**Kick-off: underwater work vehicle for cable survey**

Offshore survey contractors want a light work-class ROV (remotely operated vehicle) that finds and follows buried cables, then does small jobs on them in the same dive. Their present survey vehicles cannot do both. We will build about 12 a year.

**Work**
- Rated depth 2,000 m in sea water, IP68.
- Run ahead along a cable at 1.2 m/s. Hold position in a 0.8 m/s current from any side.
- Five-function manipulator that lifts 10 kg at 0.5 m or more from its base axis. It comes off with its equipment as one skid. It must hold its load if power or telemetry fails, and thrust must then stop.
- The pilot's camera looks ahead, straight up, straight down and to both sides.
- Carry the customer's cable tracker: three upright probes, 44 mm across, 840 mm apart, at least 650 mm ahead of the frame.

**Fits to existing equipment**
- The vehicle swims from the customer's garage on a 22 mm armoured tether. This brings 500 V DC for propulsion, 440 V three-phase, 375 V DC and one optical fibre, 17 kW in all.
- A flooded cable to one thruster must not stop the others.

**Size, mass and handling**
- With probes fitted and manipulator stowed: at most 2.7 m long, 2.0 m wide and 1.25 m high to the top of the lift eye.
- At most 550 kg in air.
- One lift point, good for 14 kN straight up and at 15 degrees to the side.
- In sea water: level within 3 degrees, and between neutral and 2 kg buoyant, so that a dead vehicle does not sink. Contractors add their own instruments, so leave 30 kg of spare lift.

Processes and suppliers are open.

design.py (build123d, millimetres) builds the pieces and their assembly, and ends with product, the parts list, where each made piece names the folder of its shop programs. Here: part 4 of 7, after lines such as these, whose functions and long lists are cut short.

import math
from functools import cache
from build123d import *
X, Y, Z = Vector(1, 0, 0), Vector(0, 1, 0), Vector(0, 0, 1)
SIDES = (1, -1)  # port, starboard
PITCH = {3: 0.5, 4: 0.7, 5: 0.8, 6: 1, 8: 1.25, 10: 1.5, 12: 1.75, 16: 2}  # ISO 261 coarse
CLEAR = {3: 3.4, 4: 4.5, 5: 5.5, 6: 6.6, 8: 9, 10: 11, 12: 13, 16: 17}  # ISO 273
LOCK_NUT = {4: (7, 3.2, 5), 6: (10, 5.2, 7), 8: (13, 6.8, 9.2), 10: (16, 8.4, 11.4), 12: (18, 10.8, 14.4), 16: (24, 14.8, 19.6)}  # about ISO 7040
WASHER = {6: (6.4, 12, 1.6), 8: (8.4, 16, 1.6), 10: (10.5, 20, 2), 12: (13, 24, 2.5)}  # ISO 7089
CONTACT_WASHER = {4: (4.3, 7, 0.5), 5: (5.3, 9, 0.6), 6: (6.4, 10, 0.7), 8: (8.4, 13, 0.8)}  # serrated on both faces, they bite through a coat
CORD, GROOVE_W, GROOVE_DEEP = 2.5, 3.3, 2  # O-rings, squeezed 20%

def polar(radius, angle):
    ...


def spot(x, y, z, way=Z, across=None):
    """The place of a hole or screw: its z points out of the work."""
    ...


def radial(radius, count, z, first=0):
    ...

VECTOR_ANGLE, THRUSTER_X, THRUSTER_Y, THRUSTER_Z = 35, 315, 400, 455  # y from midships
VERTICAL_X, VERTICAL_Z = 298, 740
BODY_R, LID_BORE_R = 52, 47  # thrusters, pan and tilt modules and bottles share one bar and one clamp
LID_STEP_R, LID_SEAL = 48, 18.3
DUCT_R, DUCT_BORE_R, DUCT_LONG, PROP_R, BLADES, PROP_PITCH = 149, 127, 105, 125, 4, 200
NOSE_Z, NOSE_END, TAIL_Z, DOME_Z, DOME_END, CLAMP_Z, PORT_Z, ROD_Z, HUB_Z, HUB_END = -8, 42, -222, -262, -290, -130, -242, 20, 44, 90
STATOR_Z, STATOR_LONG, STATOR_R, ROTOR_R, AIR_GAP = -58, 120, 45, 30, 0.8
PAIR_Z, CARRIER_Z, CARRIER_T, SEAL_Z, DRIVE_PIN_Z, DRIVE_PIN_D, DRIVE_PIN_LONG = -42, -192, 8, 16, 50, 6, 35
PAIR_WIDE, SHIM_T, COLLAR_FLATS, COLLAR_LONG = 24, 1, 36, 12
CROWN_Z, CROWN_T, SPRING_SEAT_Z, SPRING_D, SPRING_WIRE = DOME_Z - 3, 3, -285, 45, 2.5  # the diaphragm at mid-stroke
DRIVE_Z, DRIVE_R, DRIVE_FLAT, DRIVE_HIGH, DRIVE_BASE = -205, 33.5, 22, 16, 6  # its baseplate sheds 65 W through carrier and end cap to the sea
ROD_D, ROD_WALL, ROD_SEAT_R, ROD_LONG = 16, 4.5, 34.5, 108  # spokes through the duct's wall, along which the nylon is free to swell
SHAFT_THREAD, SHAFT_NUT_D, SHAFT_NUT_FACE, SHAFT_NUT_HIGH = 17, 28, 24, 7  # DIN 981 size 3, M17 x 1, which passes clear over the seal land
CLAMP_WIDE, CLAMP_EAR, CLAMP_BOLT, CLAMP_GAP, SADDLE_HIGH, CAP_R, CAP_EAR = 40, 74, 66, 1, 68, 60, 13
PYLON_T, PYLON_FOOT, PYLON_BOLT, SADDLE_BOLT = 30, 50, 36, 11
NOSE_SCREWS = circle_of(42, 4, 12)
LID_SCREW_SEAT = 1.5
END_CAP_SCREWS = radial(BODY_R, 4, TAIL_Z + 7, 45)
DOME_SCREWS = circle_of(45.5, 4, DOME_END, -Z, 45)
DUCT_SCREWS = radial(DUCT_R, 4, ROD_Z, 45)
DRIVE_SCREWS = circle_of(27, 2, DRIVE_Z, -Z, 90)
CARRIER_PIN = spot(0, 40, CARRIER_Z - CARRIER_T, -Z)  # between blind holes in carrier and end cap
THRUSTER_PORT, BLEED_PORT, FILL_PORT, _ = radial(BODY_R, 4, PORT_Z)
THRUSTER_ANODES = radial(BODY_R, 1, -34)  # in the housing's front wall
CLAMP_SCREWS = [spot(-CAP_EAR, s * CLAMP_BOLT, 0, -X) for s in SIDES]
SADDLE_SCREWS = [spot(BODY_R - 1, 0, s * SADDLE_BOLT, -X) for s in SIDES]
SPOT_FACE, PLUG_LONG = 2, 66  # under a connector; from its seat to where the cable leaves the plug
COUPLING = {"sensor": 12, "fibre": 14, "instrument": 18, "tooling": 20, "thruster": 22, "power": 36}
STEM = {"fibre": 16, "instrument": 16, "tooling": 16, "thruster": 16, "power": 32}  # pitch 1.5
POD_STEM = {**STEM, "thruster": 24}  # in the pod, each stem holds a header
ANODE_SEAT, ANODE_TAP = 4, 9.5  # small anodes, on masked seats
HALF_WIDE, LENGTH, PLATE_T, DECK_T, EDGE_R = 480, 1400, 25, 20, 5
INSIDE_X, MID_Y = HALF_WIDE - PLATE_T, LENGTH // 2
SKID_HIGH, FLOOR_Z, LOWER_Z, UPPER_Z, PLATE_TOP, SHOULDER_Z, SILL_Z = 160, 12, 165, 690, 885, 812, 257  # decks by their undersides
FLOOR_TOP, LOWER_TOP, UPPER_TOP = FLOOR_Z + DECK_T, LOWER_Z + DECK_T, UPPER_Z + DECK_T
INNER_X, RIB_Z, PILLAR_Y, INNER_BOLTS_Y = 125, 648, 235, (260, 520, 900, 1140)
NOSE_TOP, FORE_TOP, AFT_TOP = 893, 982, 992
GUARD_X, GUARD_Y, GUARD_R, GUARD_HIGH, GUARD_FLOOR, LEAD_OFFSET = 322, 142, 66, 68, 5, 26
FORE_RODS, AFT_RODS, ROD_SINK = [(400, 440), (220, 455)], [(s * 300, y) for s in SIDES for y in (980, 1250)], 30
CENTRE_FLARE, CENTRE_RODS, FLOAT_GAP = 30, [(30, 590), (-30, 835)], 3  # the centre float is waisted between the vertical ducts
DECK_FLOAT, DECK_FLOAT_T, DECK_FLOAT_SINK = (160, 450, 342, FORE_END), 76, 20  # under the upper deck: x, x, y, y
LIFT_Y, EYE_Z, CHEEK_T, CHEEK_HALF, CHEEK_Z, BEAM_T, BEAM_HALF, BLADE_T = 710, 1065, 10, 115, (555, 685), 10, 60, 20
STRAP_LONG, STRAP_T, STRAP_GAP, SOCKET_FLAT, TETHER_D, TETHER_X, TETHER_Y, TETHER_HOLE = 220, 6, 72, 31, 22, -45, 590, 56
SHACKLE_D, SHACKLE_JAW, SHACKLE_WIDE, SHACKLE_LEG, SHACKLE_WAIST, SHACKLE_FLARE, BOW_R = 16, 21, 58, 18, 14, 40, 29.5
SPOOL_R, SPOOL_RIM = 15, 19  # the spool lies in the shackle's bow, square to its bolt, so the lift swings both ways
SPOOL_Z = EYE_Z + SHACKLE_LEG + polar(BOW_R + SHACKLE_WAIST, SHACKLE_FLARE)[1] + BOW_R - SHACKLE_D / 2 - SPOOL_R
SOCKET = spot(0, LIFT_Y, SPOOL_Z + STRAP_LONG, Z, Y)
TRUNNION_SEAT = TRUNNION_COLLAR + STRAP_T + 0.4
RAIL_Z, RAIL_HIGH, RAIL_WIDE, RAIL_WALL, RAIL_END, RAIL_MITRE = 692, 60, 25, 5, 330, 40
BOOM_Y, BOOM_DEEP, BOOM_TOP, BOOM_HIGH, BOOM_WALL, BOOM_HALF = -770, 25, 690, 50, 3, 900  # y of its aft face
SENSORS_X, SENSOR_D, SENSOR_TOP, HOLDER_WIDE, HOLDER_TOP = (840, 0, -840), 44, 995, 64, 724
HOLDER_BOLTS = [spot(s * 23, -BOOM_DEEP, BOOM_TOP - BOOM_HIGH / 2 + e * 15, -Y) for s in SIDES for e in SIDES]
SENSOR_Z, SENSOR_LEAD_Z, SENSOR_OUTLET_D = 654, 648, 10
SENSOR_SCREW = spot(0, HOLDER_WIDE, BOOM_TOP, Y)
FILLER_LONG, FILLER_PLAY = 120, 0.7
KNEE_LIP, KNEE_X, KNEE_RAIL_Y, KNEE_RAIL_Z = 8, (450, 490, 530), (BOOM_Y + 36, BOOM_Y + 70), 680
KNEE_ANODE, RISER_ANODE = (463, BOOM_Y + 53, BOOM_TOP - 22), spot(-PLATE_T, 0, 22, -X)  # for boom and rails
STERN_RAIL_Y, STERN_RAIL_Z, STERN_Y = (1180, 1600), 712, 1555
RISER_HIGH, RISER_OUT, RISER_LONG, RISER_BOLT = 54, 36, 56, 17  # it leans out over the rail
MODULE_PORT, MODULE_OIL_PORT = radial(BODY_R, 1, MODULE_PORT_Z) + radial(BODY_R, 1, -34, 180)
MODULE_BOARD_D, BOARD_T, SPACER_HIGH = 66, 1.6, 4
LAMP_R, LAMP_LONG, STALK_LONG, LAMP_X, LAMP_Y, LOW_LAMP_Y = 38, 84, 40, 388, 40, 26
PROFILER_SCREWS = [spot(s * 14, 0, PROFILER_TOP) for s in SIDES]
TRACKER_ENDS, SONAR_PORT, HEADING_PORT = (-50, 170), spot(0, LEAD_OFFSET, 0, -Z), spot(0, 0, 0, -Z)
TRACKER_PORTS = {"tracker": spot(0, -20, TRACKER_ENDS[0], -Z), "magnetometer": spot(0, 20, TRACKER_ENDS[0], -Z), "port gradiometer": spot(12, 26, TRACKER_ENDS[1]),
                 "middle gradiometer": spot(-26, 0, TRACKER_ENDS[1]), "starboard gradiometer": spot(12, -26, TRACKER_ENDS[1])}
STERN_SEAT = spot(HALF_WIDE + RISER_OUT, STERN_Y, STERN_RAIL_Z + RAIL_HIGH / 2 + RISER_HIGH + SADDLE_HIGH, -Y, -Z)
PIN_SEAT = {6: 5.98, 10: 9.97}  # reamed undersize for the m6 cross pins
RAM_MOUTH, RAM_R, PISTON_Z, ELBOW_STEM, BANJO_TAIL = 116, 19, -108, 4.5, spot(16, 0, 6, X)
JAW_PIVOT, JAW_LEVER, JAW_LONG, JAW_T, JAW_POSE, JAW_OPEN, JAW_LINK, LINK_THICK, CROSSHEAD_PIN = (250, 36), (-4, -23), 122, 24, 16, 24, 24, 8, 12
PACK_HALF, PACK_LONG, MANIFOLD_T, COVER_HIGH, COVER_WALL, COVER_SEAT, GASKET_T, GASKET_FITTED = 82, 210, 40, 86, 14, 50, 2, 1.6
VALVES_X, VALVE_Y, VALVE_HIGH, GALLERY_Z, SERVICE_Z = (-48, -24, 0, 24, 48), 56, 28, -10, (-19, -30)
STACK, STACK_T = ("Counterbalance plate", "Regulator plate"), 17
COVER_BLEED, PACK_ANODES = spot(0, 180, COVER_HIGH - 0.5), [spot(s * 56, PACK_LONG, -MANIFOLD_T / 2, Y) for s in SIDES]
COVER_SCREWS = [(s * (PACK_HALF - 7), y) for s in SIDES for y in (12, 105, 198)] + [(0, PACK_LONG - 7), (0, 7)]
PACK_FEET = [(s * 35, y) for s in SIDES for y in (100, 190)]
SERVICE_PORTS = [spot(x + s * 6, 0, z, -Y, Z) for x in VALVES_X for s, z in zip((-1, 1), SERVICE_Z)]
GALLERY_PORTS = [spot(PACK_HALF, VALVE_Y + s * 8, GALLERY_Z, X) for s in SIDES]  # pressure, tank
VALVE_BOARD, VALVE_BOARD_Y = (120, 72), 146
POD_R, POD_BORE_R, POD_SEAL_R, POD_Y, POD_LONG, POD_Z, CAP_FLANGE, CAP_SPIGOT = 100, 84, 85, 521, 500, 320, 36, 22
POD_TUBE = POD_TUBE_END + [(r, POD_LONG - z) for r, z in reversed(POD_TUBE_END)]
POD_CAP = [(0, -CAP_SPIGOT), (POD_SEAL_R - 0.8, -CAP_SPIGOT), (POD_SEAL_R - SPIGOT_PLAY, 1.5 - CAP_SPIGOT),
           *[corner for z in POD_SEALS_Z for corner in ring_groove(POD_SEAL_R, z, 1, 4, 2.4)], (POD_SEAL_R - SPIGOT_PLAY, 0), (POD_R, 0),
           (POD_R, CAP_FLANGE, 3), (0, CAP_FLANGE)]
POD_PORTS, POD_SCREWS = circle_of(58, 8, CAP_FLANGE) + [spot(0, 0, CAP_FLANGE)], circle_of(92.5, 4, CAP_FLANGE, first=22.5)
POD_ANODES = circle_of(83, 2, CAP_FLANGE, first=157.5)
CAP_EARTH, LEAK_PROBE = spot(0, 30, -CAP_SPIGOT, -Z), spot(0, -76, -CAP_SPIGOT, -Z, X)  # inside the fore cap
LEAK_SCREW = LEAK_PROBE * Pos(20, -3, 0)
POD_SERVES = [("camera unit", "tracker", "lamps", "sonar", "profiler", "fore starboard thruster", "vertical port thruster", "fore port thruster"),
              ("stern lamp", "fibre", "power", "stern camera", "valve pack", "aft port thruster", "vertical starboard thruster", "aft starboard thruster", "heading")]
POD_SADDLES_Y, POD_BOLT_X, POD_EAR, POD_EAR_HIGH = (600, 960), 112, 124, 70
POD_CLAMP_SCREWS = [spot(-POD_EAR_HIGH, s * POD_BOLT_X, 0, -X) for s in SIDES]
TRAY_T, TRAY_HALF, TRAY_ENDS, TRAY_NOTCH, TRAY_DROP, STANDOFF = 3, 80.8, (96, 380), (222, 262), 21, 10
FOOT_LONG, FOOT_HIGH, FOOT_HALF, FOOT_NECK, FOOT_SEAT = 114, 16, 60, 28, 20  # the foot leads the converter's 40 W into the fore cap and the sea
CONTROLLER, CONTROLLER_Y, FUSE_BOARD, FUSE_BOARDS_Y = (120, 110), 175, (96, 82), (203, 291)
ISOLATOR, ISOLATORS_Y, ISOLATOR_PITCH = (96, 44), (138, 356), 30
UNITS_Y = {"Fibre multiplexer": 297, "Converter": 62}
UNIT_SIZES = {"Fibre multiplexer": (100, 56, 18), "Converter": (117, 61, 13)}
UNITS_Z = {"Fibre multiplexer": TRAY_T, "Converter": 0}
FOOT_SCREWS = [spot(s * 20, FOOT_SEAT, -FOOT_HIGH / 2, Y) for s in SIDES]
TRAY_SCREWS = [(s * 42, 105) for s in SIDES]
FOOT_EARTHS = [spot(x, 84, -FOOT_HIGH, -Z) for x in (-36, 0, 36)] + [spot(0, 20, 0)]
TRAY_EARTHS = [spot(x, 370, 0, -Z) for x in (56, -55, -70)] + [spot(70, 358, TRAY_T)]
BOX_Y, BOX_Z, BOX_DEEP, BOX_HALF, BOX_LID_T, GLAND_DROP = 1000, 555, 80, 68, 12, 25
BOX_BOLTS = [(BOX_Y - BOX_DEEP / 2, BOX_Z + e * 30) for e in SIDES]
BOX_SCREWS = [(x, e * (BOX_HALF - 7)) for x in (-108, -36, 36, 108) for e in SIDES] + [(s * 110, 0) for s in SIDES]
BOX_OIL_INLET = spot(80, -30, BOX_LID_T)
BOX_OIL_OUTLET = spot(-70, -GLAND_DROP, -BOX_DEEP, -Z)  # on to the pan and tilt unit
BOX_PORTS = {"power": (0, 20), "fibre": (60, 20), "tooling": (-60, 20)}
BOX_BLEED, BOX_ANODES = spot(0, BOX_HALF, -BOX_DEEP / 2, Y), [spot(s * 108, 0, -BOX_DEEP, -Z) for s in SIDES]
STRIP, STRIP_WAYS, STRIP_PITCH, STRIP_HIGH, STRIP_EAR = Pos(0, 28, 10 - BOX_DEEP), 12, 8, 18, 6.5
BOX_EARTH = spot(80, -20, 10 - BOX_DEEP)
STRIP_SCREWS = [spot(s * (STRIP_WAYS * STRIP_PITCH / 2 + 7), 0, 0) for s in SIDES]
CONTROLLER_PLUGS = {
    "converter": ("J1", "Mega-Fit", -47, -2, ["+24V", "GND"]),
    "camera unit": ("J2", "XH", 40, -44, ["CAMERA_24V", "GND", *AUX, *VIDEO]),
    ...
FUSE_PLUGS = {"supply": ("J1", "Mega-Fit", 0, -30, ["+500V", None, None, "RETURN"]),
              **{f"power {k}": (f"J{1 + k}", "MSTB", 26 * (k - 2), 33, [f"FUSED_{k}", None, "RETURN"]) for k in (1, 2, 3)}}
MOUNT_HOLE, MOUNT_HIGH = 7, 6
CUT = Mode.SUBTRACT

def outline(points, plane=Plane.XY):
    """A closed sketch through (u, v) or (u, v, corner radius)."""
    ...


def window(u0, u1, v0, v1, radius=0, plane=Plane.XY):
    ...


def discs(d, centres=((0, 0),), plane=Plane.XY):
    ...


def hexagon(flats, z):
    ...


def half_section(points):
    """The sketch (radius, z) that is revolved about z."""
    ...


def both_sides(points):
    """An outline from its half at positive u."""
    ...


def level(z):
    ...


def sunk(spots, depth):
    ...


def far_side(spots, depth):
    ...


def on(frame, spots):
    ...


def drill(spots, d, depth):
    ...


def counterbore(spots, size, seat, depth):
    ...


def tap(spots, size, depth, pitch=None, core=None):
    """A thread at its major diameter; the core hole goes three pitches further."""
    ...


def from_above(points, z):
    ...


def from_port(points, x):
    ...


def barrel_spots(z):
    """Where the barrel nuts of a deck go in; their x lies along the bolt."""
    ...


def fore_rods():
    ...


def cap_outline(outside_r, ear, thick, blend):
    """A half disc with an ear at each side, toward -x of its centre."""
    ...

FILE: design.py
def make_jaw_link():
    with BuildPart() as p:
        with BuildSketch():
            with Locations((JAW_LINK / 2, 0)):
                SlotCenterToCenter(JAW_LINK, 12)
        extrude(amount=LINK_THICK / 2, both=True)
        drill(from_above([(0, 0), (JAW_LINK, 0)], LINK_THICK / 2), 6.05, LINK_THICK)
    return p.part


def make_crosshead():
    with BuildPart() as p:
        extrude(window(-8, 8, -19, 19, 5), JAW_T / 2, both=True)
        for s in SIDES:
            extrude(window(-9, 9, s * 5.6, s * 20), LINK_THICK / 2 + 0.2, both=True, mode=CUT)
        drill(from_above([(0, s * CROSSHEAD_PIN) for s in SIDES], JAW_T / 2), PIN_SEAT[6], JAW_T)
        drill([spot(8, 0, 0, X)], 8, 16)
    return p.part


def straight_fitting(d, neck=0):
    with BuildPart() as p:
        extrude(discs(d), -5)
        extrude(discs(d + 2), neck + 22)
        extrude(hexagon(d + 3, neck), 8)
    return p.part


def make_tube_fitting():
    with BuildPart() as p:
        extrude(discs(8, plane=level(-6)), 20)
        extrude(hexagon(11, 0), 8)
        extrude(hexagon(10, 12), 10)  # its nut
    return p.part


def make_elbow_fitting():
    with BuildPart() as p:
        extrude(discs(6), -ELBOW_STEM)
        extrude(discs(10), 10)
        extrude(hexagon(8, 10), 3)
        extrude(discs(7, [(0, 6)], Plane.YZ), 16)
    return p.part


# ---------------------------------------------------------------- valve pack
def board_holes(size, z=0, y=0):
    return from_above([(s * (size[0] / 2 - 5), y + e * (size[1] / 2 - 5)) for s in SIDES for e in SIDES], z)


def plain_board(size, inlet=None, peg=0):
    """With holes for the two pegs of its supply's header, if that has any."""
    with BuildPart() as p:
        extrude(window(-size[0] / 2, size[0] / 2, -size[1] / 2, size[1] / 2), BOARD_T)
        drill(board_holes(size, BOARD_T), 3.2, BOARD_T)
        if inlet:
            drill(from_above([(inlet[2] + s * peg, inlet[3] - 3) for s in SIDES], BOARD_T), 3, BOARD_T)
    return p.part


def make_valve_board():
    return plain_board(VALVE_BOARD)


def make_valve_manifold():
    with BuildPart() as p:
        extrude(window(-PACK_HALF, PACK_HALF, 0, PACK_LONG, 8), -MANIFOLD_T)
        drill(GALLERY_PORTS, 7, 2 * PACK_HALF)
        drill(GALLERY_PORTS + far_side(GALLERY_PORTS, 2 * PACK_HALF), 8, 10)
        tap(SERVICE_PORTS, 6, 8, core=VALVE_Y + 2)
        for x, _, z in (port.position for port in SERVICE_PORTS):
            drill([spot(x, VALVE_Y, 0)], 3, -z)
        for x in VALVES_X:
            drill(from_above([(x, VALVE_Y + s * 8) for s in SIDES], 0), 3, -GALLERY_Z)
            tap(from_above([(x, VALVE_Y + s * 20) for s in SIDES], 0), 4, 9.5)
        tap(from_above(COVER_SCREWS, 0), 5, 11)
        tap(board_holes(VALVE_BOARD, 0, VALVE_BOARD_Y), 3, 8)
        tap([spot(x, y, -MANIFOLD_T, -Z) for x, y in PACK_FEET], 8, 16)
        tap(PACK_ANODES, 5, ANODE_TAP)
    return p.part


def pack_room(z):
    return window(COVER_WALL - PACK_HALF, PACK_HALF - COVER_WALL, COVER_WALL, PACK_LONG - COVER_WALL, 10.5, level(z))


def make_valve_cover():
    with BuildPart() as p:
        extrude(window(-PACK_HALF, PACK_HALF, 0, PACK_LONG, 8), COVER_HIGH)
        extrude(pack_room(0), COVER_HIGH - 8, mode=CUT)
        counterbore(from_above(COVER_SCREWS, COVER_HIGH), 5, COVER_HIGH - COVER_SEAT, COVER_HIGH)
        drill([spot(30, PACK_LONG, 30, Y)], 16, COVER_WALL)
        drill([spot(-30, PACK_LONG, 30, Y)], 8, COVER_WALL)
        drill(far_side([COVER_BLEED], 0), 14, 1)
        drill([COVER_BLEED], 8, 8)
    return p.part


def make_valve_gasket():
    with BuildPart() as p:
        extrude(window(-PACK_HALF, PACK_HALF, 0, PACK_LONG, 8), GASKET_T)
        extrude(pack_room(0), GASKET_T, mode=CUT)
        drill(from_above(COVER_SCREWS, GASKET_T), CLEAR[5], GASKET_T)
    return p.part


def make_stack_plate():
    with BuildPart() as p:
        extrude(window(-11, 11, -32, 32, 1), STACK_T)
        extrude(discs(12, [(0, STACK_T / 2)], Plane.XZ), 40, both=True)  # adjusters
        drill(from_above([(0, s * 20) for s in SIDES], STACK_T), CLEAR[4], STACK_T)
    return p.part


def make_solenoid_valve():
    with BuildPart() as p:
        extrude(window(-11, 11, -25, 25), VALVE_HIGH)
        extrude(discs(21, [(0, 15)], Plane.XZ), 41, both=True)
        drill(from_above([(0, s * 20) for s in SIDES], VALVE_HIGH), CLEAR[4], VALVE_HIGH)
    return p.part


# ---------------------------------------------------------------- pod and junction box
def make_pod_tube():
    ends = sunk(POD_SCREWS, CAP_FLANGE)
    with BuildPart() as p:
        revolve(half_section(POD_TUBE))
        tap(on(Rot(0, 180, 0), ends) + on(Pos(0, 0, POD_LONG), ends), 5, 11)
    return p.part


def circuit(serves):
    """The kind of connector that something takes."""
    kind = serves.split()[-1]
    return kind if kind in COUPLING else "instrument"


def pod_cap(serves):
    revolve(half_section(POD_CAP))
    for port, what in zip(POD_PORTS, serves):
        tap([port], POD_STEM[circuit(what)], 12, 1.5, CAP_FLANGE + CAP_SPIGOT)
    drill(POD_SCREWS, CLEAR[5], CAP_FLANGE)
    tap(POD_ANODES, 5, ANODE_TAP)


def make_pod_cap():
    with BuildPart() as p:
        pod_cap((*POD_SERVES[0], "vacuum plug"))
        tap([spot(s * 20, -TRAY_DROP - FOOT_HIGH / 2, -CAP_SPIGOT, -Z) for s in SIDES], 5, 12)
        tap([CAP_EARTH, LEAK_SCREW], 4, 8.5)
    return p.part


def make_aft_pod_cap():
    with BuildPart() as p:
        pod_cap(POD_SERVES[1])
    return p.part


def make_leak_probe():
    with BuildPart() as p:
        extrude(outline([(-8, -2.5), (13, -2.5), (15, -8), (25, -8), (25, 2), (12, 5.5), (-8, 5.5)]), 5)
        drill(sunk([LEAK_PROBE.inverse() * LEAK_SCREW], -5), CLEAR[4], 5)
    return p.part

def make_pod_saddle():
    high = POD_Z - LOWER_TOP
    with BuildPart() as p:
        extrude(window(CLAMP_GAP, high, -POD_EAR, POD_EAR), PLATE_T / 2, both=True)
        extrude(discs(2 * POD_R), PLATE_T, both=True, mode=CUT)
        tap([spot(x, s * POD_BOLT_X, 0, way) for s in SIDES for x, way in ((CLAMP_GAP, -X), (high, X))], 8, 32)
    return p.part


def make_pod_clamp():
    with BuildPart() as p:
        extrude(cap_outline(POD_R + 16, POD_EAR, POD_EAR_HIGH, 7), PLATE_T / 2, both=True)
        extrude(discs(2 * POD_R), PLATE_T, both=True, mode=CUT)
        drill(POD_CLAMP_SCREWS, CLEAR[8], POD_EAR_HIGH)
    return p.part


def unit_screws(name):
    return board_holes(UNIT_SIZES[name], UNITS_Z[name], UNITS_Y[name])


def standoffs():
    """Each one's flush end, on the side of the tray away from its board."""
    below = [s for size, ys in ((FUSE_BOARD, FUSE_BOARDS_Y), (ISOLATOR, ISOLATORS_Y)) for y in ys for s in far_side(board_holes(size, TRAY_T, y), 0)]
    return board_holes(CONTROLLER, 0, CONTROLLER_Y) + below


def make_rack_tray():
    with BuildPart() as p:
        extrude(outline(both_sides([(TRAY_HALF, TRAY_ENDS[0], 5), (TRAY_HALF, TRAY_NOTCH[0]), (62, TRAY_NOTCH[0], 6), (62, TRAY_NOTCH[1], 6), (TRAY_HALF, TRAY_NOTCH[1]),
                                    (TRAY_HALF, TRAY_ENDS[1], 5)])), TRAY_T)
        drill(far_side(standoffs(), 0), 4.2, TRAY_T)
        drill(from_above(TRAY_SCREWS, TRAY_T) + TRAY_EARTHS, CLEAR[4], TRAY_T)
        drill(unit_screws("Fibre multiplexer"), 3, TRAY_T)
    return p.part


def make_rack_foot():
    with BuildPart() as p:
        extrude(outline(both_sides([(FOOT_NECK, 0), (FOOT_NECK, 31, 9), (FOOT_HALF, 31, 2), (FOOT_HALF, FOOT_LONG, 4)])), -FOOT_HIGH)
        counterbore(sunk(FOOT_SCREWS, FOOT_SEAT - FOOT_LONG), 5, FOOT_LONG - FOOT_SEAT, FOOT_LONG)
        tap(from_above(TRAY_SCREWS, 0) + FOOT_EARTHS, 4, 10.5)
        tap(unit_screws("Converter"), 3, 8)
    return p.part


def make_controller_board():
    return plain_board(CONTROLLER, CONTROLLER_PLUGS["converter"], 6.2)


def make_fuse_board():
    return plain_board(FUSE_BOARD, FUSE_PLUGS["supply"], 8)


def make_isolator_board():
    return plain_board(ISOLATOR)


def boxed_unit(name):
    wide, long, high = UNIT_SIZES[name]
    with BuildPart() as p:
        extrude(window(-wide / 2, wide / 2, -long / 2, long / 2, 2), 9)
        extrude(window(10 - wide / 2, wide / 2 - 10, -long / 2, long / 2), high)
        drill(board_holes(UNIT_SIZES[name], 9), CLEAR[3], 9)
    return p.part


def make_vacuum_plug():
    with BuildPart() as p:
        extrude(discs(16), -9)
        extrude(hexagon(22, 0), 8)
    return p.part


def box_room():
    return window(24 - INNER_X, INNER_X - 24, 14 - BOX_HALF, BOX_HALF - 14, 12)


def box_rim():
    return window(-INNER_X, INNER_X, -BOX_HALF, BOX_HALF, 8)


def make_junction_box():
    with BuildPart() as p:
        extrude(box_rim(), -BOX_DEEP)
        extrude(box_room(), 10 - BOX_DEEP, mode=CUT)
        tap(from_above(BOX_SCREWS, 0), 5, 13)
        tap([spot(s * INNER_X, z - BOX_Z, y - BOX_Y, X * s) for s in SIDES for y, z in BOX_BOLTS], 8, 16)
        drill([spot(0, -GLAND_DROP, -BOX_DEEP, -Z)], 32, 10)
        tap([BOX_OIL_OUTLET], 8, 7, 1, 10)
        tap([BOX_BLEED], 8, 10, 1, 14)
        tap(BOX_ANODES, 5, ANODE_TAP)
        tap([*on(STRIP, STRIP_SCREWS), BOX_EARTH], 4, 6.6, core=7.8)
    return p.part


def lid_outline():
    return window(2 - INNER_X, INNER_X - 2, -BOX_HALF, BOX_HALF, 8)


def make_junction_lid():
    with BuildPart() as p:
        extrude(lid_outline(), BOX_LID_T)
        drill(from_above(BOX_SCREWS, BOX_LID_T), CLEAR[5], BOX_LID_T)
        for kind, at in BOX_PORTS.items():
            drill(from_above([at], BOX_LID_T), STEM[kind], BOX_LID_T)
        drill([BOX_OIL_INLET], 8, BOX_LID_T)
    return p.part


def make_junction_gasket():
    with BuildPart() as p:
        extrude(lid_outline(), GASKET_T)
        extrude(box_room(), GASKET_T, mode=CUT)
        drill(from_above(BOX_SCREWS, GASKET_T), CLEAR[5], GASKET_T)
    return p.part


def make_terminal_strip():
    half = STRIP_WAYS * STRIP_PITCH / 2
    with BuildPart() as p:
        extrude(window(-half - 13, half + 13, -16, 16, 2), STRIP_EAR)
        extrude(window(-half - 1, half + 1, -16, 16), STRIP_HIGH)
        drill(sunk(STRIP_SCREWS, -STRIP_EAR), CLEAR[4], STRIP_EAR)
    return p.part


def make_tether_gland():
    with BuildPart() as p:
        extrude(discs(32), -10)
        extrude(hexagon(41, 0), 12)
        revolve(half_section([(0, 12), (19, 12), (19, 38, 5), (0, 38)]))
        drill([spot(0, 0, 38)], TETHER_D + 0.2, 48)
    return p.part


def make_tie_mount():
    with BuildPart() as p:
        extrude(discs(MOUNT_HOLE + 0.08), -12)
        extrude(window(-8, 8, -5, 5, 2), MOUNT_HIGH)
        extrude(window(-3, 3, 1.5, 4, plane=Plane.XZ), 5, both=True, mode=CUT)
    return p.part


def mount_holes(mounts, z):
    drill([spot(x, y, z) for x, y, _ in mounts.values()], MOUNT_HOLE, DECK_T)


# ---------------------------------------------------------------- the parts list, and where and when each copy goes
PIECES, PLACES, BODIES, JOINS, JOINTS, DRIVES, LOOPS, COUPLES = {}, {}, {"frame": []}, [], [], [], [], []
ALU, STEEL, PP, POM = "aluminium 6061-T6", "stainless steel 316", "PP", "acetal (POM)"
BLACK, BRIGHT, SHINY, WHITE = "#1b1c20 anodised", "aluminium", "stainless steel", "white plastic"
YELLOW, BLUE = "#f2b50f paint", "#2f6f8f plastic"


def made(material, finish, *names, **words):
    for name in names:
        PIECES[name] = {"folder": name.lower().replace(" ", "_"), "material": material, "finish": finish, **words}


def bought(name, sold_as, material, finish, grams, *threads, **words):
    PIECES[name] = {"bought": sold_as, "material": material, "finish": finish, "grams": grams, **words}
    if threads:
        PIECES[name]["threads"] = list(threads)


def point(place, x=0, y=0, z=0):
    return [round(v, 3) for v in (place * Pos(x, y, z)).position]


def heading(place, way=Z):
    return [round(v, 6) for v in (place * Pos(way)).position - place.position]


def thread(place, d, depth, pitch=None, male=False):
    return {"male": male, "d": d, "pitch": pitch or PITCH[d], "from": point(place), "to": point(place, z=-depth)}


def socket_threads(*ports):
    return [thread(port * Pos(0, 0, 24), COUPLING["sensor"], 14, 1, male=True) for port in ports]


def standard(kind, size):
    """Lists a catalogue part, in A4 stainless or NBR, and gives its name."""
    norm = {"Screw": "ISO4762", "Button screw": "ISO7380", "Bolt": "ISO4017", "Set screw": "ISO4026", "Tie rod": "ROD",
            "Lock nut": "ISO10511", "Washer": "ISO7089", "Dowel": "ISO2338", "O-ring": "ORING"}[kind]
    look = {"material": "rubber NBR", "finish": "black rubber"} if kind == "O-ring" else {"material": STEEL, "finish": SHINY}
    PIECES[f"{kind} {size}"] = {"bought": f"{norm} {size}", **look}
    return f"{kind} {size}"


def bonding_screw(kind, d, length):
    name, head = f"Bonding screw M{d}x{length}", {"Screw": "cap", "Button screw": "button"}[kind]
    grams = round(8e-3 * math.pi * d * d / 4 * (length + 2.5 * d), 1)
    bought(name, f"socket {head} screw M{d} x {length}, A4-70, with captive serrated contact washer", STEEL, SHINY, grams,
           thread(Pos(), d, length - CONTACT_WASHER[d][2], male=True))
    return name


def washered_screw(kind, d, length):
    name, head = f"{kind} M{d}x{length} with washer", {"Screw": "socket cap", "Button screw": "socket button", "Bolt": "hexagon head"}[kind]
    grams = round(8e-3 * math.pi * d * d / 4 * (length + (1.6 if kind == "Button screw" else 3) * d), 1)
    bought(name, f"{head} screw M{d} x {length}, A4-70, with captive flat washer", STEEL, SHINY, grams, thread(Pos(), d, length - WASHER[d][2], male=True))
    return name


def washered_nut(d):
    name, high = f"Lock nut M{d} with washer", WASHER[d][2] + LOCK_NUT[d][2]
    bought(name, f"nylon-insert lock nut M{d}, A4-70, with captive flat washer", STEEL, SHINY, round(0.015 * d ** 3, 1), thread(Pos(0, 0, high), d, high))
    return name


def new_copy(piece, place, body):
    PLACES.setdefault(piece, []).append(place)
    name = f"{piece}-{len(PLACES[piece])}"
    BODIES.setdefault(body, []).append(name)
    return name


def put(steps, piece, places=Pos(), way=Z, travel=60, body="frame"):
    """Fits one copy, or a list of them, each coming from its own direction way. Gives the name or names."""
    many, names, batches = isinstance(places, list), [], {}
    for place in places if many else [places]:
        names.append(new_copy(piece, place, body))
        batches.setdefault(tuple(heading(place, way)), []).append(names[-1])
    steps += [{"put": batch, "from": list(direction), "travel": travel} for direction, batch in batches.items()]
    return names if many else names[0]


def put_unit(steps, parts, place, way=Z, travel=60):
    """Fits a bought unit whole; parts is {piece: the body that carries it}."""
    names = [new_copy(piece, place, body) for piece, body in parts.items()]
    steps.append({"put": names, "from": heading(place, way), "travel": travel})
    return names


def put_group(steps, name, group, way, travel):
    steps += [{"group": name, "steps": group}, {"put": ["@" + name], "from": list(way), "travel": travel}]


def screws(steps, spots, d, length, kind="Screw", washer=False, body="frame", bond=0):
    """Those that don't end in a lock nut go in with medium thread lock, but for anodes', earth and bonding screws, which go dry into bare threads.
    bond: so many of them have a captive contact washer, and carry earth and the anodes' current from one coated piece to the next."""
    if bond:
        put(steps, bonding_screw(kind, d, length), spots[:bond], travel=length + 5, body=body)
        spots = spots[bond:]
    if washer:
        return put(steps, washered_screw(kind, d, length), spots, travel=length + 5, body=body)
    return put(steps, standard(kind, f"M{d}x{length}"), spots, travel=length + 5, body=body)


def nuts(steps, spots, d, washer=True, body="frame"):
    return put(steps, washered_nut(d) if washer else standard("Lock nut", f"M{d}"), spots, travel=25, body=body)


def o_ring(steps, frame, bore_r, z, way, body="frame", cord=CORD, deep=GROOVE_DEEP):
    """An O-ring in the groove whose middle is at z, for a bore of this radius."""
    return put(steps, standard("O-ring", f"{round(4 * (bore_r - deep)) / 2:g}x{cord:g}"), frame * Pos(0, 0, z), way, 40, body)


def fit_anodes(steps, spots, body="frame"):
    put(steps, "Small anode", spots, travel=15, body=body)
    screws(steps, sunk(spots, -ANODE_SEAT), 5, 12, body=body)


def join(how, first, *others):
    JOINS.extend([first, other, how] for other in others)


def joint(name, kind, parent, child, frame, travel=None, **words):
    JOINTS.append({"name": name, "type": kind, "on": parent, "moves": child, "at": point(frame), "axis": heading(frame),
                   **({"range": list(travel)} if travel else {}), **words})


def outward(joints, body="frame"):
    """The joints, each after the one that carries it."""
    return [k for j in joints if j["on"] == body for k in (j, *outward(joints, j["moves"]))]


def copies(shape, piece):
    return [place * shape for place in PLACES[piece]]


# ---------------------------------------------------------------- building a thruster
made(ALU, BLACK, "Thruster housing", "Thruster end cap", "Thruster dome", "Clamp saddle", "Clamp cap", "Duct rod")
made(ALU, BLACK, "Thruster nose", threads=[thread(spot(0, 0, NOSE_END), 32, 8, 1.5)])
made(POM, "black plastic", "Seal ring", threads=[thread(spot(0, 0, NOSE_END), 32, 7, 1.5, male=True)])
made(ALU, BRIGHT, "Long pylon", "Short pylon", "Bearing carrier")
made(STEEL, SHINY, "Thruster shaft", "Drive collar", "Pylon sleeve")
made(POM, "black plastic", "Diaphragm piston")
made("PA6", "black plastic", "Duct")
made("PA12", "#6b1620 paint", "Right propeller", "Left propeller")
THRUSTER_MOTOR = "frameless brushless motor 90 x 120, 500 V, 2.2 kW, 15 N m at 1400 rpm, with Hall encoder"
bought("Thruster stator", THRUSTER_MOTOR, "copper", "copper", 2900)
bought("Thruster rotor", THRUSTER_MOTOR, "steel", "steel", 1900)
for ring, grams in (("inner", 45), ("outer", 85)):
    bought(f"Thrust bearing {ring}", "angular-contact ball bearing 7203, matched pair 17 x 40 x 24", "bearing steel 100Cr6", "steel", grams)
    PIECES[f"Tail bearing {ring}"] = {"bought": "BEARING 6002"}
bought("Shaft nut", f"self-locking shaft nut M{SHAFT_THREAD} x 1", "steel", "steel", 19, thread(spot(0, 0, SHAFT_NUT_HIGH), SHAFT_THREAD, SHAFT_NUT_HIGH, 1))
bought("Shaft seal", "twin-lip shaft seal cartridge 15 x 30 x 14", "rubber FKM", "black rubber", 14)
bought("Thruster drive", "brushless drive module 600 V 8 A, potted on an aluminium baseplate, with isolated RS485 and enable, pressure tolerant", ALU, "black plastic", 110)
bought("Diaphragm", "rolling diaphragm 76 x 14", "rubber NBR", "black rubber", 9)
bought("Diaphragm spring", "compression spring 45 x 2.5, free length 47, 2.2 N/mm, ends ground", STEEL, SHINY, 20)  # the oil stands 0.2 bar above the sea
bought("Bearing shim", "laminated shim 34 x 39.6 x 1.2, peeled to clamp the outer rings", STEEL, SHINY, 2.5)
bought("Fill plug", "screw plug M8 x 1 with bonded seal", STEEL, SHINY, 6, thread(Pos(), 8, 8, 1, male=True))
bought("Fill valve", "oil charging valve M8 x 1 with ball check, bonded seal and sealing cap", STEEL, SHINY, 12, thread(Pos(), 8, 10, 1, male=True))
INSERTS = {"sensor": "5 contacts, one for the screen, 60 V 3 A", "instrument": "6 contacts, screen to the shell, 60 V 6 A",
           "thruster": "8 contacts, one earthing its shell, 600 V 10 A", "tooling": "4 contacts, one earthing its shell, 600 V 10 A",
           "power": "7 contacts, one earthing its shell, 1000 V 25 A", "fibre": "one single-mode optical contact"}
CONNECTORS = {"instrument": ("Bulkhead connector", "Pod connector", "Cable plug"), "thruster": ("Thruster connector", "Pod thruster connector", "Thruster plug"),
              "power": ("Power connector", "Pod power connector", "Power plug"), "fibre": ("Optical connector", "Pod optical connector", "Optical plug"),
              "tooling": ("Tooling connector", None, "Tooling plug")}  # with leads, with a header for the pod, and the plug
for kind, weights in (("instrument", (70, 105, 45)), ("thruster", (80, 200, 60)), ("power", (220, 400, 130)), ("fibre", (55, 95, 30)), ("tooling", (75, 0, 50))):
    for name, grams, stem, inside in zip(CONNECTORS[kind], weights, (STEM[kind], POD_STEM[kind]), ("potted leads", "a header in a long stem")):
        if name:
            bought(name, f"subsea bulkhead connector M{stem} x 1.5, {INSERTS[kind]}, 300 bar, with face seal and {inside}", STEEL, SHINY, grams,
                   thread(Pos(), stem, 9, 1.5, male=True), thread(spot(0, 0, 24), COUPLING[kind], 14, 1, male=True))
    bought(CONNECTORS[kind][2], f"moulded subsea cable plug, {INSERTS[kind]}, keyed, with locking sleeve", "polyurethane", "black plastic", weights[2],
           thread(spot(0, 0, 10, -Z), COUPLING[kind], 14, 1))
bought("Sensor plug", f"moulded subsea cable plug, {INSERTS['sensor']}, 300 bar, keyed, with locking sleeve", "polyurethane", "black plastic", 16,
       thread(spot(0, 0, 10, -Z), COUPLING["sensor"], 14, 1))
for size, grams in ((4, 0.1), (6, 0.26)):
    bought(f"Contact washer M{size}", "serrated contact washer {} x {} x {}".format(*CONTACT_WASHER[size]), STEEL, SHINY, grams)
bought("Small anode", "zinc anode 25 x 11", "zinc", "zinc", 30)
bought("Anode", "zinc anode 40 x 14", "zinc", "zinc", 95)


def bearing(steps, name, place, inner, outer, way=Z, travel=60):
    return put_unit(steps, {f"{name} inner": inner, f"{name} outer": outer}, place, way, travel)


def clamp_cap(steps, place, held, body="frame", piece="Clamp cap"):
    cap = put(steps, piece, place, -X, 60, body)
    screws(steps, on(place, CLAMP_SCREWS), 6, 25, body=body)
    join("clamp", cap, held)


def build_pylon(t, piece, top):
    steps, seat = [], t * Pos(0, 0, CLAMP_Z)
    put(steps, piece, seat)
    put(steps, "Clamp saddle", seat, -X)
    screws(steps, on(seat, sunk(SADDLE_SCREWS, 10)), 8, 25)
    anode = seat * spot(top - 32, PYLON_T / 2, 0, Y)
    put(steps, "Anode", anode)
    screws(steps, sunk([anode], -7), 6, 25)
    return steps


def build_thruster(name, t, hand):
    """The steps that build one thruster, and its housing."""
    spin, steps, spindle, nose, cap = name + " propeller", [], [], [], []
    housing = put(steps, "Thruster housing", t)
    stator = put(steps, "Thruster stator", t, -Z, 190)
    shaft = put(spindle, "Thruster shaft", t, body=spin)
    rotor = put(spindle, "Thruster rotor", t * Pos(0, 0, STATOR_Z - STATOR_LONG), -Z, 150, spin)
    put_group(steps, name + " spindle", spindle, heading(t, -Z), 340)
    inner, outer = bearing(steps, "Thrust bearing", t * Pos(0, 0, PAIR_Z), spin, "frame", travel=160)
    put(steps, "Shaft nut", t * Pos(0, 0, PAIR_Z + PAIR_WIDE), travel=130, body=spin)
    put(steps, "Bearing shim", t * Pos(0, 0, PAIR_Z + PAIR_WIDE), travel=130)
    tail_inner, _ = bearing(steps, "Tail bearing", t * Pos(0, 0, CARRIER_Z - 9), spin, "frame", -Z)  # its outer ring floats in the carrier
    carrier = put(steps, "Bearing carrier", t, -Z)
    join("press", carrier, put(steps, standard("Dowel", "3x10"), t * CARRIER_PIN * Pos(0, 0, -5), travel=40))  # tapped in and captive
    put(steps, "Thruster drive", t, -Z)
    screws(steps, on(t, sunk(DRIVE_SCREWS, -DRIVE_BASE)), 4, 16, bond=1)
    put(cap, "Thruster end cap", t)
    o_ring(cap, t, LID_BORE_R, TAIL_Z + LID_SEAL - GROOVE_W / 2, Z)
    socket = put(cap, "Thruster connector", t * THRUSTER_PORT * Pos(0, 0, -SPOT_FACE))
    put(cap, "Fill valve", t * FILL_PORT * Pos(0, 0, -SPOT_FACE))
    put_group(steps, name + " end cap", cap, heading(t, -Z), 40)
    screws(steps, on(t, sunk(END_CAP_SCREWS, LID_SCREW_SEAT)), 4, 10, "Button screw", bond=2)
    put(steps, "Diaphragm", t * Pos(0, 0, DOME_Z), -Z)
    put(steps, "Diaphragm piston", t, -Z)
    put(steps, "Diaphragm spring", t * Pos(0, 0, SPRING_SEAT_Z), -Z)
    put(steps, "Thruster dome", t, -Z)
    screws(steps, on(t, sunk(DOME_SCREWS, 20)), 4, 16, bond=1)
    cone = put(nose, "Thruster nose", t)
    o_ring(nose, t, 31, -15.2 + GROOVE_W / 2, -Z)
    seal = put(nose, "Shaft seal", t * Pos(0, 0, SEAL_Z))
    put(nose, "Seal ring", t)
    put_group(steps, name + " nose", nose, heading(t), 130)
    screws(steps, on(t, sunk(NOSE_SCREWS, 14)), 5, 16, bond=1)
    # The air is drawn out at the bleed port while oil enters by the fill valve. With the port plugged, 20 ml more are pumped in,
    # which lift the piston from its stop to mid-stroke: a depth gauge in the dome's hole reads 22
    put(steps, "Fill plug", t * BLEED_PORT * Pos(0, 0, -SPOT_FACE))
    fit_anodes(steps, on(t, sunk(THRUSTER_ANODES, SPOT_FACE)))
    put(steps, "Drive collar", t, travel=70, body=spin)
    pin = put(steps, standard("Dowel", f"{DRIVE_PIN_D}x{DRIVE_PIN_LONG}"), t * spot(0, -DRIVE_PIN_LONG / 2, DRIVE_PIN_Z, Y), travel=40, body=spin)
    put(steps, "Duct", t, travel=120)
    put(steps, "Duct rod", on(t, sunk(DUCT_SCREWS, DUCT_R - ROD_SEAT_R)), travel=120)
    screws(steps, on(t, sunk(DUCT_SCREWS, DUCT_R - ROD_SEAT_R - ROD_LONG)), 6, 120)
    put(steps, "Right propeller" if hand > 0 else "Left propeller", t, travel=70, body=spin)
    put(steps, "Wide washer", t * Pos(0, 0, HUB_END), travel=25, body=spin)
    nuts(steps, [t * Pos(0, 0, HUB_END + 3)], 10, washer=False, body=spin)
    join("glue", stator, housing)
    join("glue", rotor, shaft)
    join("press", shaft, inner, tail_inner, pin)  # the pin is tapped in, and the propeller keeps it there
    join("press", outer, housing)  # a push fit, kept against its shoulder by the nose
    join("press", seal, cone)
    joint(name, "hinge", "frame", spin, t)
    DRIVES.append({"joint": name, "by": [stator, rotor], "rated": 15, "peak": 25, "speed": 8400})
    SOCKETS[name] = (socket, t * THRUSTER_PORT * Pos(0, 0, -SPOT_FACE))
    return steps, housing


SOCKETS = {}  # what it serves: (bulkhead connector, its seat)
HORIZONTALS = {f"{end} {side} thruster": (spot(s * THRUSTER_X, MID_Y + e * THRUSTER_Y, THRUSTER_Z, Vector(s * across, -e * along), Z), -s * e)
               for along, across in [polar(1, VECTOR_ANGLE)]
               for end, e in (("fore", -1), ("aft", 1)) for side, s in (("port", 1), ("starboard", -1))}
VERTICALS = {f"vertical {side} thruster": (spot(s * VERTICAL_X, MID_Y, VERTICAL_Z, Z, X * -s), s) for side, s in (("port", 1), ("starboard", -1))}

# ---------------------------------------------------------------- building frame, floats and boom
made(PP, WHITE, "Side plate", "Skid side", "Lower deck", "Upper deck", "Skid floor", "Inner frame", "Arm rest")
made("foam", YELLOW, "Port float", "Starboard float", "Aft float", "Centre float")
made("foam", "#1b1c20 paint", "Deck float")
made("foam", "#e4e4de paint", "Skid float")
made("PA12", WHITE, "Sonar guard")
made(ALU, "#5f7f9f anodised", "Stern saddle", folder="clamp_saddle")
made(ALU, "#5f7f9f anodised", "Stern cap", folder="clamp_cap")
made(STEEL, SHINY, "Skid link", "Lift cheek", "Lift beam", "Lift blade", "Lift strap", "Lift spacer", "Tether socket", "Socket trunnion")
made("aluminium 6063-T6", "#2b2d36 paint", "Port rail", "Starboard rail", "Stern rail", "Boom")
made(ALU, BRIGHT, "Port knee", "Starboard knee")
made(ALU, BLACK, "Stern riser", "Backing plate")
made(POM, BLUE, "Sensor holder")
made(POM, "black plastic", "Boom filler")
bought("Barrel nut", "barrel nut M8, 16 x 18, thread 10 from the slotted end", STEEL, SHINY, 22, thread(spot(7.9, 0, -DECK_T / 2, X), 8, 15.8))
bought("Wide washer", "wide washer 10.5 x 40 x 3", STEEL, SHINY, 28)
bought("Ballast block", "lead trim weight 190 x 60 x 30, plastic coated", "lead", "dark grey paint", 3800)
bought("Gradiometer", "fluxgate gradiometer probe 44 x 340, 2000 m, with right-angle moulded screened lead", POM, BLUE, 900)
bought("Socket resin", "two-part epoxy socketing resin", "epoxy", "black plastic", 45)
bought("Shackle", "forged bow shackle 16, working load 2 t", STEEL, SHINY, 480)
for name, long in (("Shackle bolt", 85), ("Strap bolt", 110)):
    bought(name, f"shackle bolt M16 x {long} with a plain shank, A4-80", STEEL, SHINY, 40 + round(1.55 * long), thread(spot(0, 0, 30 - long), 16, 30, male=True))
bought("Bend stiffener", "bend stiffener 56 x 176 for 22 mm cable", "polyurethane", "black rubber", 215)
bought("Tie mount", "push-in cable tie mount for a 7 hole", "PA6", "black plastic", 1.3)
MOUNTS = {}  # what it holds: (tie mount, its place)
SENSOR_PLUGS = {}  # what it serves: (instrument, plug, its seat)


def fit_mounts(steps, host, places):
    names = put(steps, "Tie mount", list(places.values()), travel=20)
    join("press", host, *names)  # their stems are barbed
    MOUNTS.update(zip(places, zip(names, places.values())))


def build_deck(piece, z, mounts, way):
    """A deck with its barrel nuts, and tie mounts on the side way."""
    steps = []
    fit_mounts(steps, put(steps, piece), {name: spot(x, y, z + DECK_T * (way == Z), way, Vector(*polar(1, angle))) for name, (x, y, angle) in mounts.items()})
    put(steps, "Barrel nut", barrel_spots(z))
    return steps


def frame_bolts(steps, spots):
    screws(steps, spots, 8, 60, "Button screw", washer=True)


def upright(x, y=0, z=0):
    """The place of a flat piece that stands fore and aft, with its thickness toward port."""
    return spot(x, y, z, X, Y)


def build_lift_frame():
    """TIG welded, with fillets on both sides of each plate."""
    steps = []
    blade = put(steps, "Lift blade", upright(-BLADE_T / 2, LIFT_Y))
    beams = [put(steps, "Lift beam", spot(0, LIFT_Y + e * BEAM_HALF, 0, Y * e, X * -e)) for e in SIDES]
    cheeks = [put(steps, "Lift cheek", upright(x), way) for x, way in ((INNER_X - CHEEK_T, Z), (-INNER_X, -Z))]
    for beam in beams:
        join("weld", beam, blade, *cheeks)
    return steps


def fit_termination(steps):
    eye, spool_at, hanger = spot(0, LIFT_Y, EYE_Z, X), spot(0, LIFT_Y, SPOOL_Z, Y), []
    shackle = put(steps, "Shackle", Pos(0, LIFT_Y, EYE_Z))
    put(steps, "Shackle bolt", eye * Pos(0, 0, SHACKLE_WIDE / 2), travel=90)
    nuts(steps, far_side([eye], SHACKLE_WIDE / 2), 16, washer=False)
    spool = new_copy("Lift spacer", spool_at, "frame")
    steps.append({"put": [spool], "path": [[0, 0, SPOOL_R - SPOOL_RIM - 0.5], [0, 80, 0]]})
    join("linked", shackle, spool)
    socket, trunnions = put(hanger, "Tether socket", SOCKET), on(SOCKET, radial(SOCKET_FLAT, 2, 0))
    join("weld", socket, *put(hanger, "Socket trunnion", trunnions, travel=20))
    put(hanger, "Lift strap", [spot(0, LIFT_Y + s * STRAP_GAP / 2, SPOOL_Z, Y * s, X * -s) for s in SIDES], travel=40)
    nuts(hanger, sunk(trunnions, -TRUNNION_SEAT), 12)
    join("glue", socket, put(hanger, "Bend stiffener", SOCKET))
    put_group(steps, "tether hanger", hanger, Z, 80)
    put(steps, "Strap bolt", spool_at * Pos(0, 0, STRAP_GAP / 2 + STRAP_T), travel=115)
    nuts(steps, far_side([spool_at], STRAP_GAP / 2 + STRAP_T), 16, washer=False)
    # The tether's bare end is threaded through stiffener, socket, floats and deck, and drawn out astern. There it is led through the gland and
    # terminated in the open box. The shut box slides in between the inner frames as the slack is drawn back, and then the socket is poured
    put_group(steps, "junction box", build_junction_box(), Y, 520)
    screws(steps, [spot(s * (INNER_X + PLATE_T), y, z, X * s) for s in SIDES for y, z in BOX_BOLTS], 8, 40, washer=True)
    fit_plugs(steps, BOX_SOCKETS)
    resin = new_copy("Socket resin", SOCKET, "frame")
    steps.append({"put": [resin], "in_place": "poured"})  # round the tether's armour, with the socket swung mouth up
    join("glue", socket, resin)


def fit_sensor_plugs(steps, unit, place, ports):
    for serves, port in ports.items():
        SENSOR_PLUGS[serves] = (unit, put(steps, "Sensor plug", place * port, travel=16), place * port)


def rod_nuts(steps, seats):
    put(steps, "Wide washer", seats, travel=35)
    nuts(steps, sunk(seats, -3), 10, washer=False)


def float_rods(steps, rods, long, foot):
    seats = from_above(rods, FORE_TOP - ROD_SINK)
    put(steps, standard("Tie rod", f"M10x{long}"), sunk(seats, -19), travel=long + 30)
    rod_nuts(steps, seats)
    for (x, y), under in zip(rods, far_side(seats, FORE_TOP - ROD_SINK - foot)):
        rod_nuts(steps, [under])
        if (x, y) in CENTRE_RODS:  # washer and nut come in under the deck, between the inner frames, from the nearer end
            way = [[0, 0, -25], [2 * x, 0, 0], [0, math.copysign(MID_Y, y - MID_Y), 0]]
            steps[-2:] = [{"put": step["put"], "path": way} for step in steps[-2:]]


def fit_centre_floats(steps):
    put(steps, "Centre float", travel=400)
    float_rods(steps, CENTRE_RODS, 300, UPPER_Z)


def fit_floats(steps):
    """They cover the upper deck's barrel nuts, and so go on after the side plates are bolted."""
    for piece in ("Port float", "Starboard float", "Aft float"):
        put(steps, piece, travel=350)
    for s, turned in zip(SIDES, (0, 180)):  # in through the side plate's window
        under_deck = new_copy("Deck float", Pos(0, 0, UPPER_Z - DECK_FLOAT_T / 2) * Rot(0, turned, 0), "frame")
        steps.append({"put": [under_deck], "path": [[0, 0, -8], [s * 340, 0, 0]]})
    float_rods(steps, fore_rods(), 355, UPPER_Z - DECK_FLOAT_T + DECK_FLOAT_SINK)
    float_rods(steps, AFT_RODS, 300, UPPER_Z)
    for s, parts in ((1, ("Strobe", "Strobe lens")), (-1, ("Sonar", "Sonar head"))):
        foot = Pos(s * GUARD_X, GUARD_Y, NOSE_TOP)
        put(steps, "Sonar guard", foot * Rot(0, 0, 30))
        studded = []
        unit = put_unit(studded, dict.fromkeys(parts, "frame"), foot * Pos(0, 0, GUARD_FLOOR))
        if "Sonar" in parts:
            fit_sensor_plugs(studded, unit[0], foot * Pos(0, 0, GUARD_FLOOR), {"sonar": SONAR_PORT})
        put(studded, standard("Tie rod", "M8x234"), foot * Pos(0, 0, GUARD_FLOOR + 12), -Z, 20)
        put_group(steps, parts[0].lower(), studded, Z, 260)
        nuts(steps, [spot(s * GUARD_X, GUARD_Y, UPPER_Z, -Z)], 8)


def fit_boom(steps):
    for s, knee in zip(SIDES, ("Port knee", "Starboard knee")):
        put(steps, knee, way=-Y, travel=100)
        screws(steps, [spot(s * (HALF_WIDE + RAIL_WALL), y, KNEE_RAIL_Z, X * s) for y in KNEE_RAIL_Y], 8, 25, "Button screw", bond=1)
        fit_anodes(steps, [spot(s * KNEE_ANODE[0], *KNEE_ANODE[1:], -Z)])
    put(steps, "Boom", Pos(0, BOOM_Y, 0), -Y)
    for x in sorted([*SENSORS_X, KNEE_X[1], -KNEE_X[1]], key=abs):
        put(steps, "Boom filler", Pos(x, BOOM_Y, 0), X * math.copysign(1, x), BOOM_HALF + FILLER_LONG - abs(x))
    for s in SIDES:  # the inner bolt of each knee bonds the boom
        bolts = from_above([(s * x, BOOM_Y - BOOM_DEEP / 2) for x in KNEE_X], BOOM_TOP + KNEE_LIP)
        bonding, *plain = far_side(bolts, KNEE_LIP + BOOM_HIGH)
        screws(steps, bolts, 6, 70, bond=1)
        put(steps, "Contact washer M6", bonding, travel=25)
        nuts(steps, sunk([bonding], -CONTACT_WASHER[6][2]), 6, washer=False)
        nuts(steps, plain, 6)
    for x in SENSORS_X:
        place = Pos(x, BOOM_Y, 0)
        put(steps, "Sensor holder", place, Y)
        screws(steps, on(place, HOLDER_BOLTS), 6, 40, "Button screw", washer=True)
        put(steps, "Gradiometer", place * Pos(0, HOLDER_WIDE / 2, SENSOR_Z), travel=90)
        screws(steps, [place * SENSOR_SCREW], 5, 10, "Set screw")
    riser = Pos(HALF_WIDE, STERN_Y, STERN_RAIL_Z)
    put(steps, "Stern riser", riser, -X)
    screws(steps, on(riser, from_port([(e * RISER_BOLT, 0) for e in SIDES], RAIL_WALL)), 8, 25, "Button screw", bond=1)
    fit_anodes(steps, [riser * RISER_ANODE])
    put(steps, "Stern saddle", STERN_SEAT, -X)
    screws(steps, on(STERN_SEAT, sunk(SADDLE_SCREWS, 10)), 8, 25)
    sensor = put_unit(steps, {"Magnetometer": "frame", "Magnetometer head": "frame"}, STERN_SEAT, -X)
    clamp_cap(steps, STERN_SEAT, sensor[0], piece="Stern cap")


# ---------------------------------------------------------------- building the pan and tilt unit, lamps and instruments
made(ALU, BLACK, "Module nose", "Module lid", "Motor carrier", "Pan saddle", "Pan bearer")
made(ALU, BLACK, "Module housing", threads=[thread(MODULE_PORT * Pos(0, 0, -SPOT_FACE), 16, 9, 1.5)])
made(STEEL, SHINY, "Output hub", "Motor shaft", "Wire tube")
made(STEEL, SHINY, "Wire bobbin", threads=[thread(spot(0, 0, -2.4), 16, 5.6, 1.5, male=True)])
made(ALU, BRIGHT, "Tilt arm", "Camera cradle", "Camera strap")
made("aluminium 5052-H32", "#d6d2cb paint", "Lamp bracket")
made("aluminium 5052-H32", BLACK, "Profiler hanger")
made(POM, "black plastic", "Lamp stalk", "Beacon clamp", "Bracket fender")
made("FR4", "green", "Module board")
GEAR = "strain wave gear set, size 20, 100:1, cup type"
MODULE_MOTOR = "frameless brushless motor 60 x 14, 24 V, 0.3 N m, with Hall sensors"
ENCODER = "absolute ring encoder, 10 bore, 14 bit, for use in oil"
CAMERA = "subsea colour zoom camera 80 x 220, 24 V 6 W, 3000 m"
LAMP = "subsea LED lamp 76 x 84, 24 V 40 W, dimmable, 3000 m"
STERN_CAMERA = "subsea wide-angle camera 76 x 84, 24 V 3 W, 3000 m"
SONAR = "scanning sonar 72 x 140, 24 V 10 W, RS485, 3000 m, with subsea socket"
STROBE = "recovery strobe 72 x 56 with its own battery, 3000 m"
MAGNETOMETER = "triaxial fluxgate magnetometer 104 x 230, 2000 m, with guard cage and moulded screened lead"
bought("Circular spline", GEAR, "steel", "steel", 120)
bought("Flexspline", GEAR, "steel", "steel", 55)
bought("Wave generator", GEAR, "steel", "steel", 105)
bought("Flexspline screw", "socket cap screw M4 x 12, A4-100, with a locking patch", STEEL, SHINY, 2, thread(Pos(), 4, 12, male=True))  # tightened to 3.5 N m
bought("Module stator", MODULE_MOTOR, "copper", "copper", 150)
bought("Module rotor", MODULE_MOTOR, "steel", "steel", 65)
bought("Encoder head", ENCODER, "FR4", "green plastic", 22)
bought("Encoder ring", ENCODER, "steel", "steel", 10)
for ring in ("inner", "outer"):
    bought(f"Output bearing {ring}", "thin-section ball bearing 6809, matched pair 45 x 58 x 14", "bearing steel 100Cr6", "steel", 40)
    bought(f"Motor bearing {ring}", "ball bearing 6802, matched pair 15 x 24 x 10", "bearing steel 100Cr6", "steel", 7)
bought("Board spacer", "spacer 3.2 x 6 x 4", "PA6", WHITE, 0.1)
bought("Retaining ring", "snap ring for a 45 shaft", "stainless spring steel 301", SHINY, 3, flexible=True)

bought("Output seal", "twin-lip shaft seal 45 x 55 x 7", "rubber FKM", "black rubber", 9)
bought("Hub penetrator", "push-in right-angle cable penetrator 14, with O-rings", "polyurethane", "black plastic", 12)
for name, shape, grams in (("Hose plug", "straight", 70), ("Hose elbow", "right-angle", 90)):
    bought(name, f"{shape} subsea plug for oil-filled hose, {INSERTS['instrument']}, keyed", "polyurethane", "black plastic", grams,
           thread(spot(0, 0, 10, -Z), COUPLING["instrument"], 14, 1))
bought("Camera", CAMERA, "titanium grade 2", SHINY, 1700)
bought("Camera window", CAMERA, "glass", "#1c2433 plastic", 30)
TAPPED_BOSS = thread(spot(LAMP_R, 0, 0, X), 8, 18)
bought("Lamp", LAMP, ALU, BLACK, 480, TAPPED_BOSS)
bought("Lamp reflector", LAMP, "acrylic", WHITE, 15)
bought("Lamp lens", LAMP, "glass", "#9aa3a0 plastic", 10)
bought("Stern camera", STERN_CAMERA, ALU, BLACK, 450, TAPPED_BOSS)
bought("Stern camera window", STERN_CAMERA, "glass", "#1c2433 plastic", 30)
bought("Sonar", SONAR, ALU, BRIGHT, 650, thread(spot(0, 0, 0, -Z), 8, 13), *socket_threads(SONAR_PORT))
bought("Sonar head", SONAR, "polyurethane", "black plastic", 200)
bought("Strobe", STROBE, ALU, BRIGHT, 220, thread(spot(0, 0, 0, -Z), 8, 13))
bought("Strobe lens", STROBE, "PC", "#252b3d plastic", 150)
bought("Beacon", "acoustic positioning transponder 50 x 470 with its own battery, 3000 m", ALU, BLACK, 1900)
bought("Profiler", "profiling sonar and altimeter 116 x 162, 24 V 8 W, RS485, 3000 m", ALU, BLACK, 2100,
       *[thread(s, 8, 18) for s in PROFILER_SCREWS])
bought("Tracker bottle", "cable tracker electronics bottle 104 x 220, 24 V 12 W, 2000 m, with five subsea sockets", ALU, BLACK, 3200,
       *socket_threads(*TRACKER_PORTS.values()))
bought("Compensator", "spring-loaded oil compensator 0.7 l, 0.5 bar, 104 x 180", POM, "black plastic", 1700)
bought("Heading sensor", "depth and heading sensor 32 x 110: 300 bar to 0.01%, compass with rate gyros, 24 V 1 W, RS485, 3000 m, with subsea socket",
       "titanium grade 2", SHINY, 290, *socket_threads(HEADING_PORT))
bought("Magnetometer", MAGNETOMETER, POM, "#5f7f9f plastic", 1700)
bought("Magnetometer head", MAGNETOMETER, POM, "black plastic", 500)


def fit_board(steps, piece, place, holes, body="frame"):
    """A board on spacers, over tapped holes."""
    put(steps, "Board spacer", holes, body=body)
    name = put(steps, piece, place, body=body)
    screws(steps, sunk(holes, -SPACER_HIGH - BOARD_T), 3, 12, body=body)
    return name
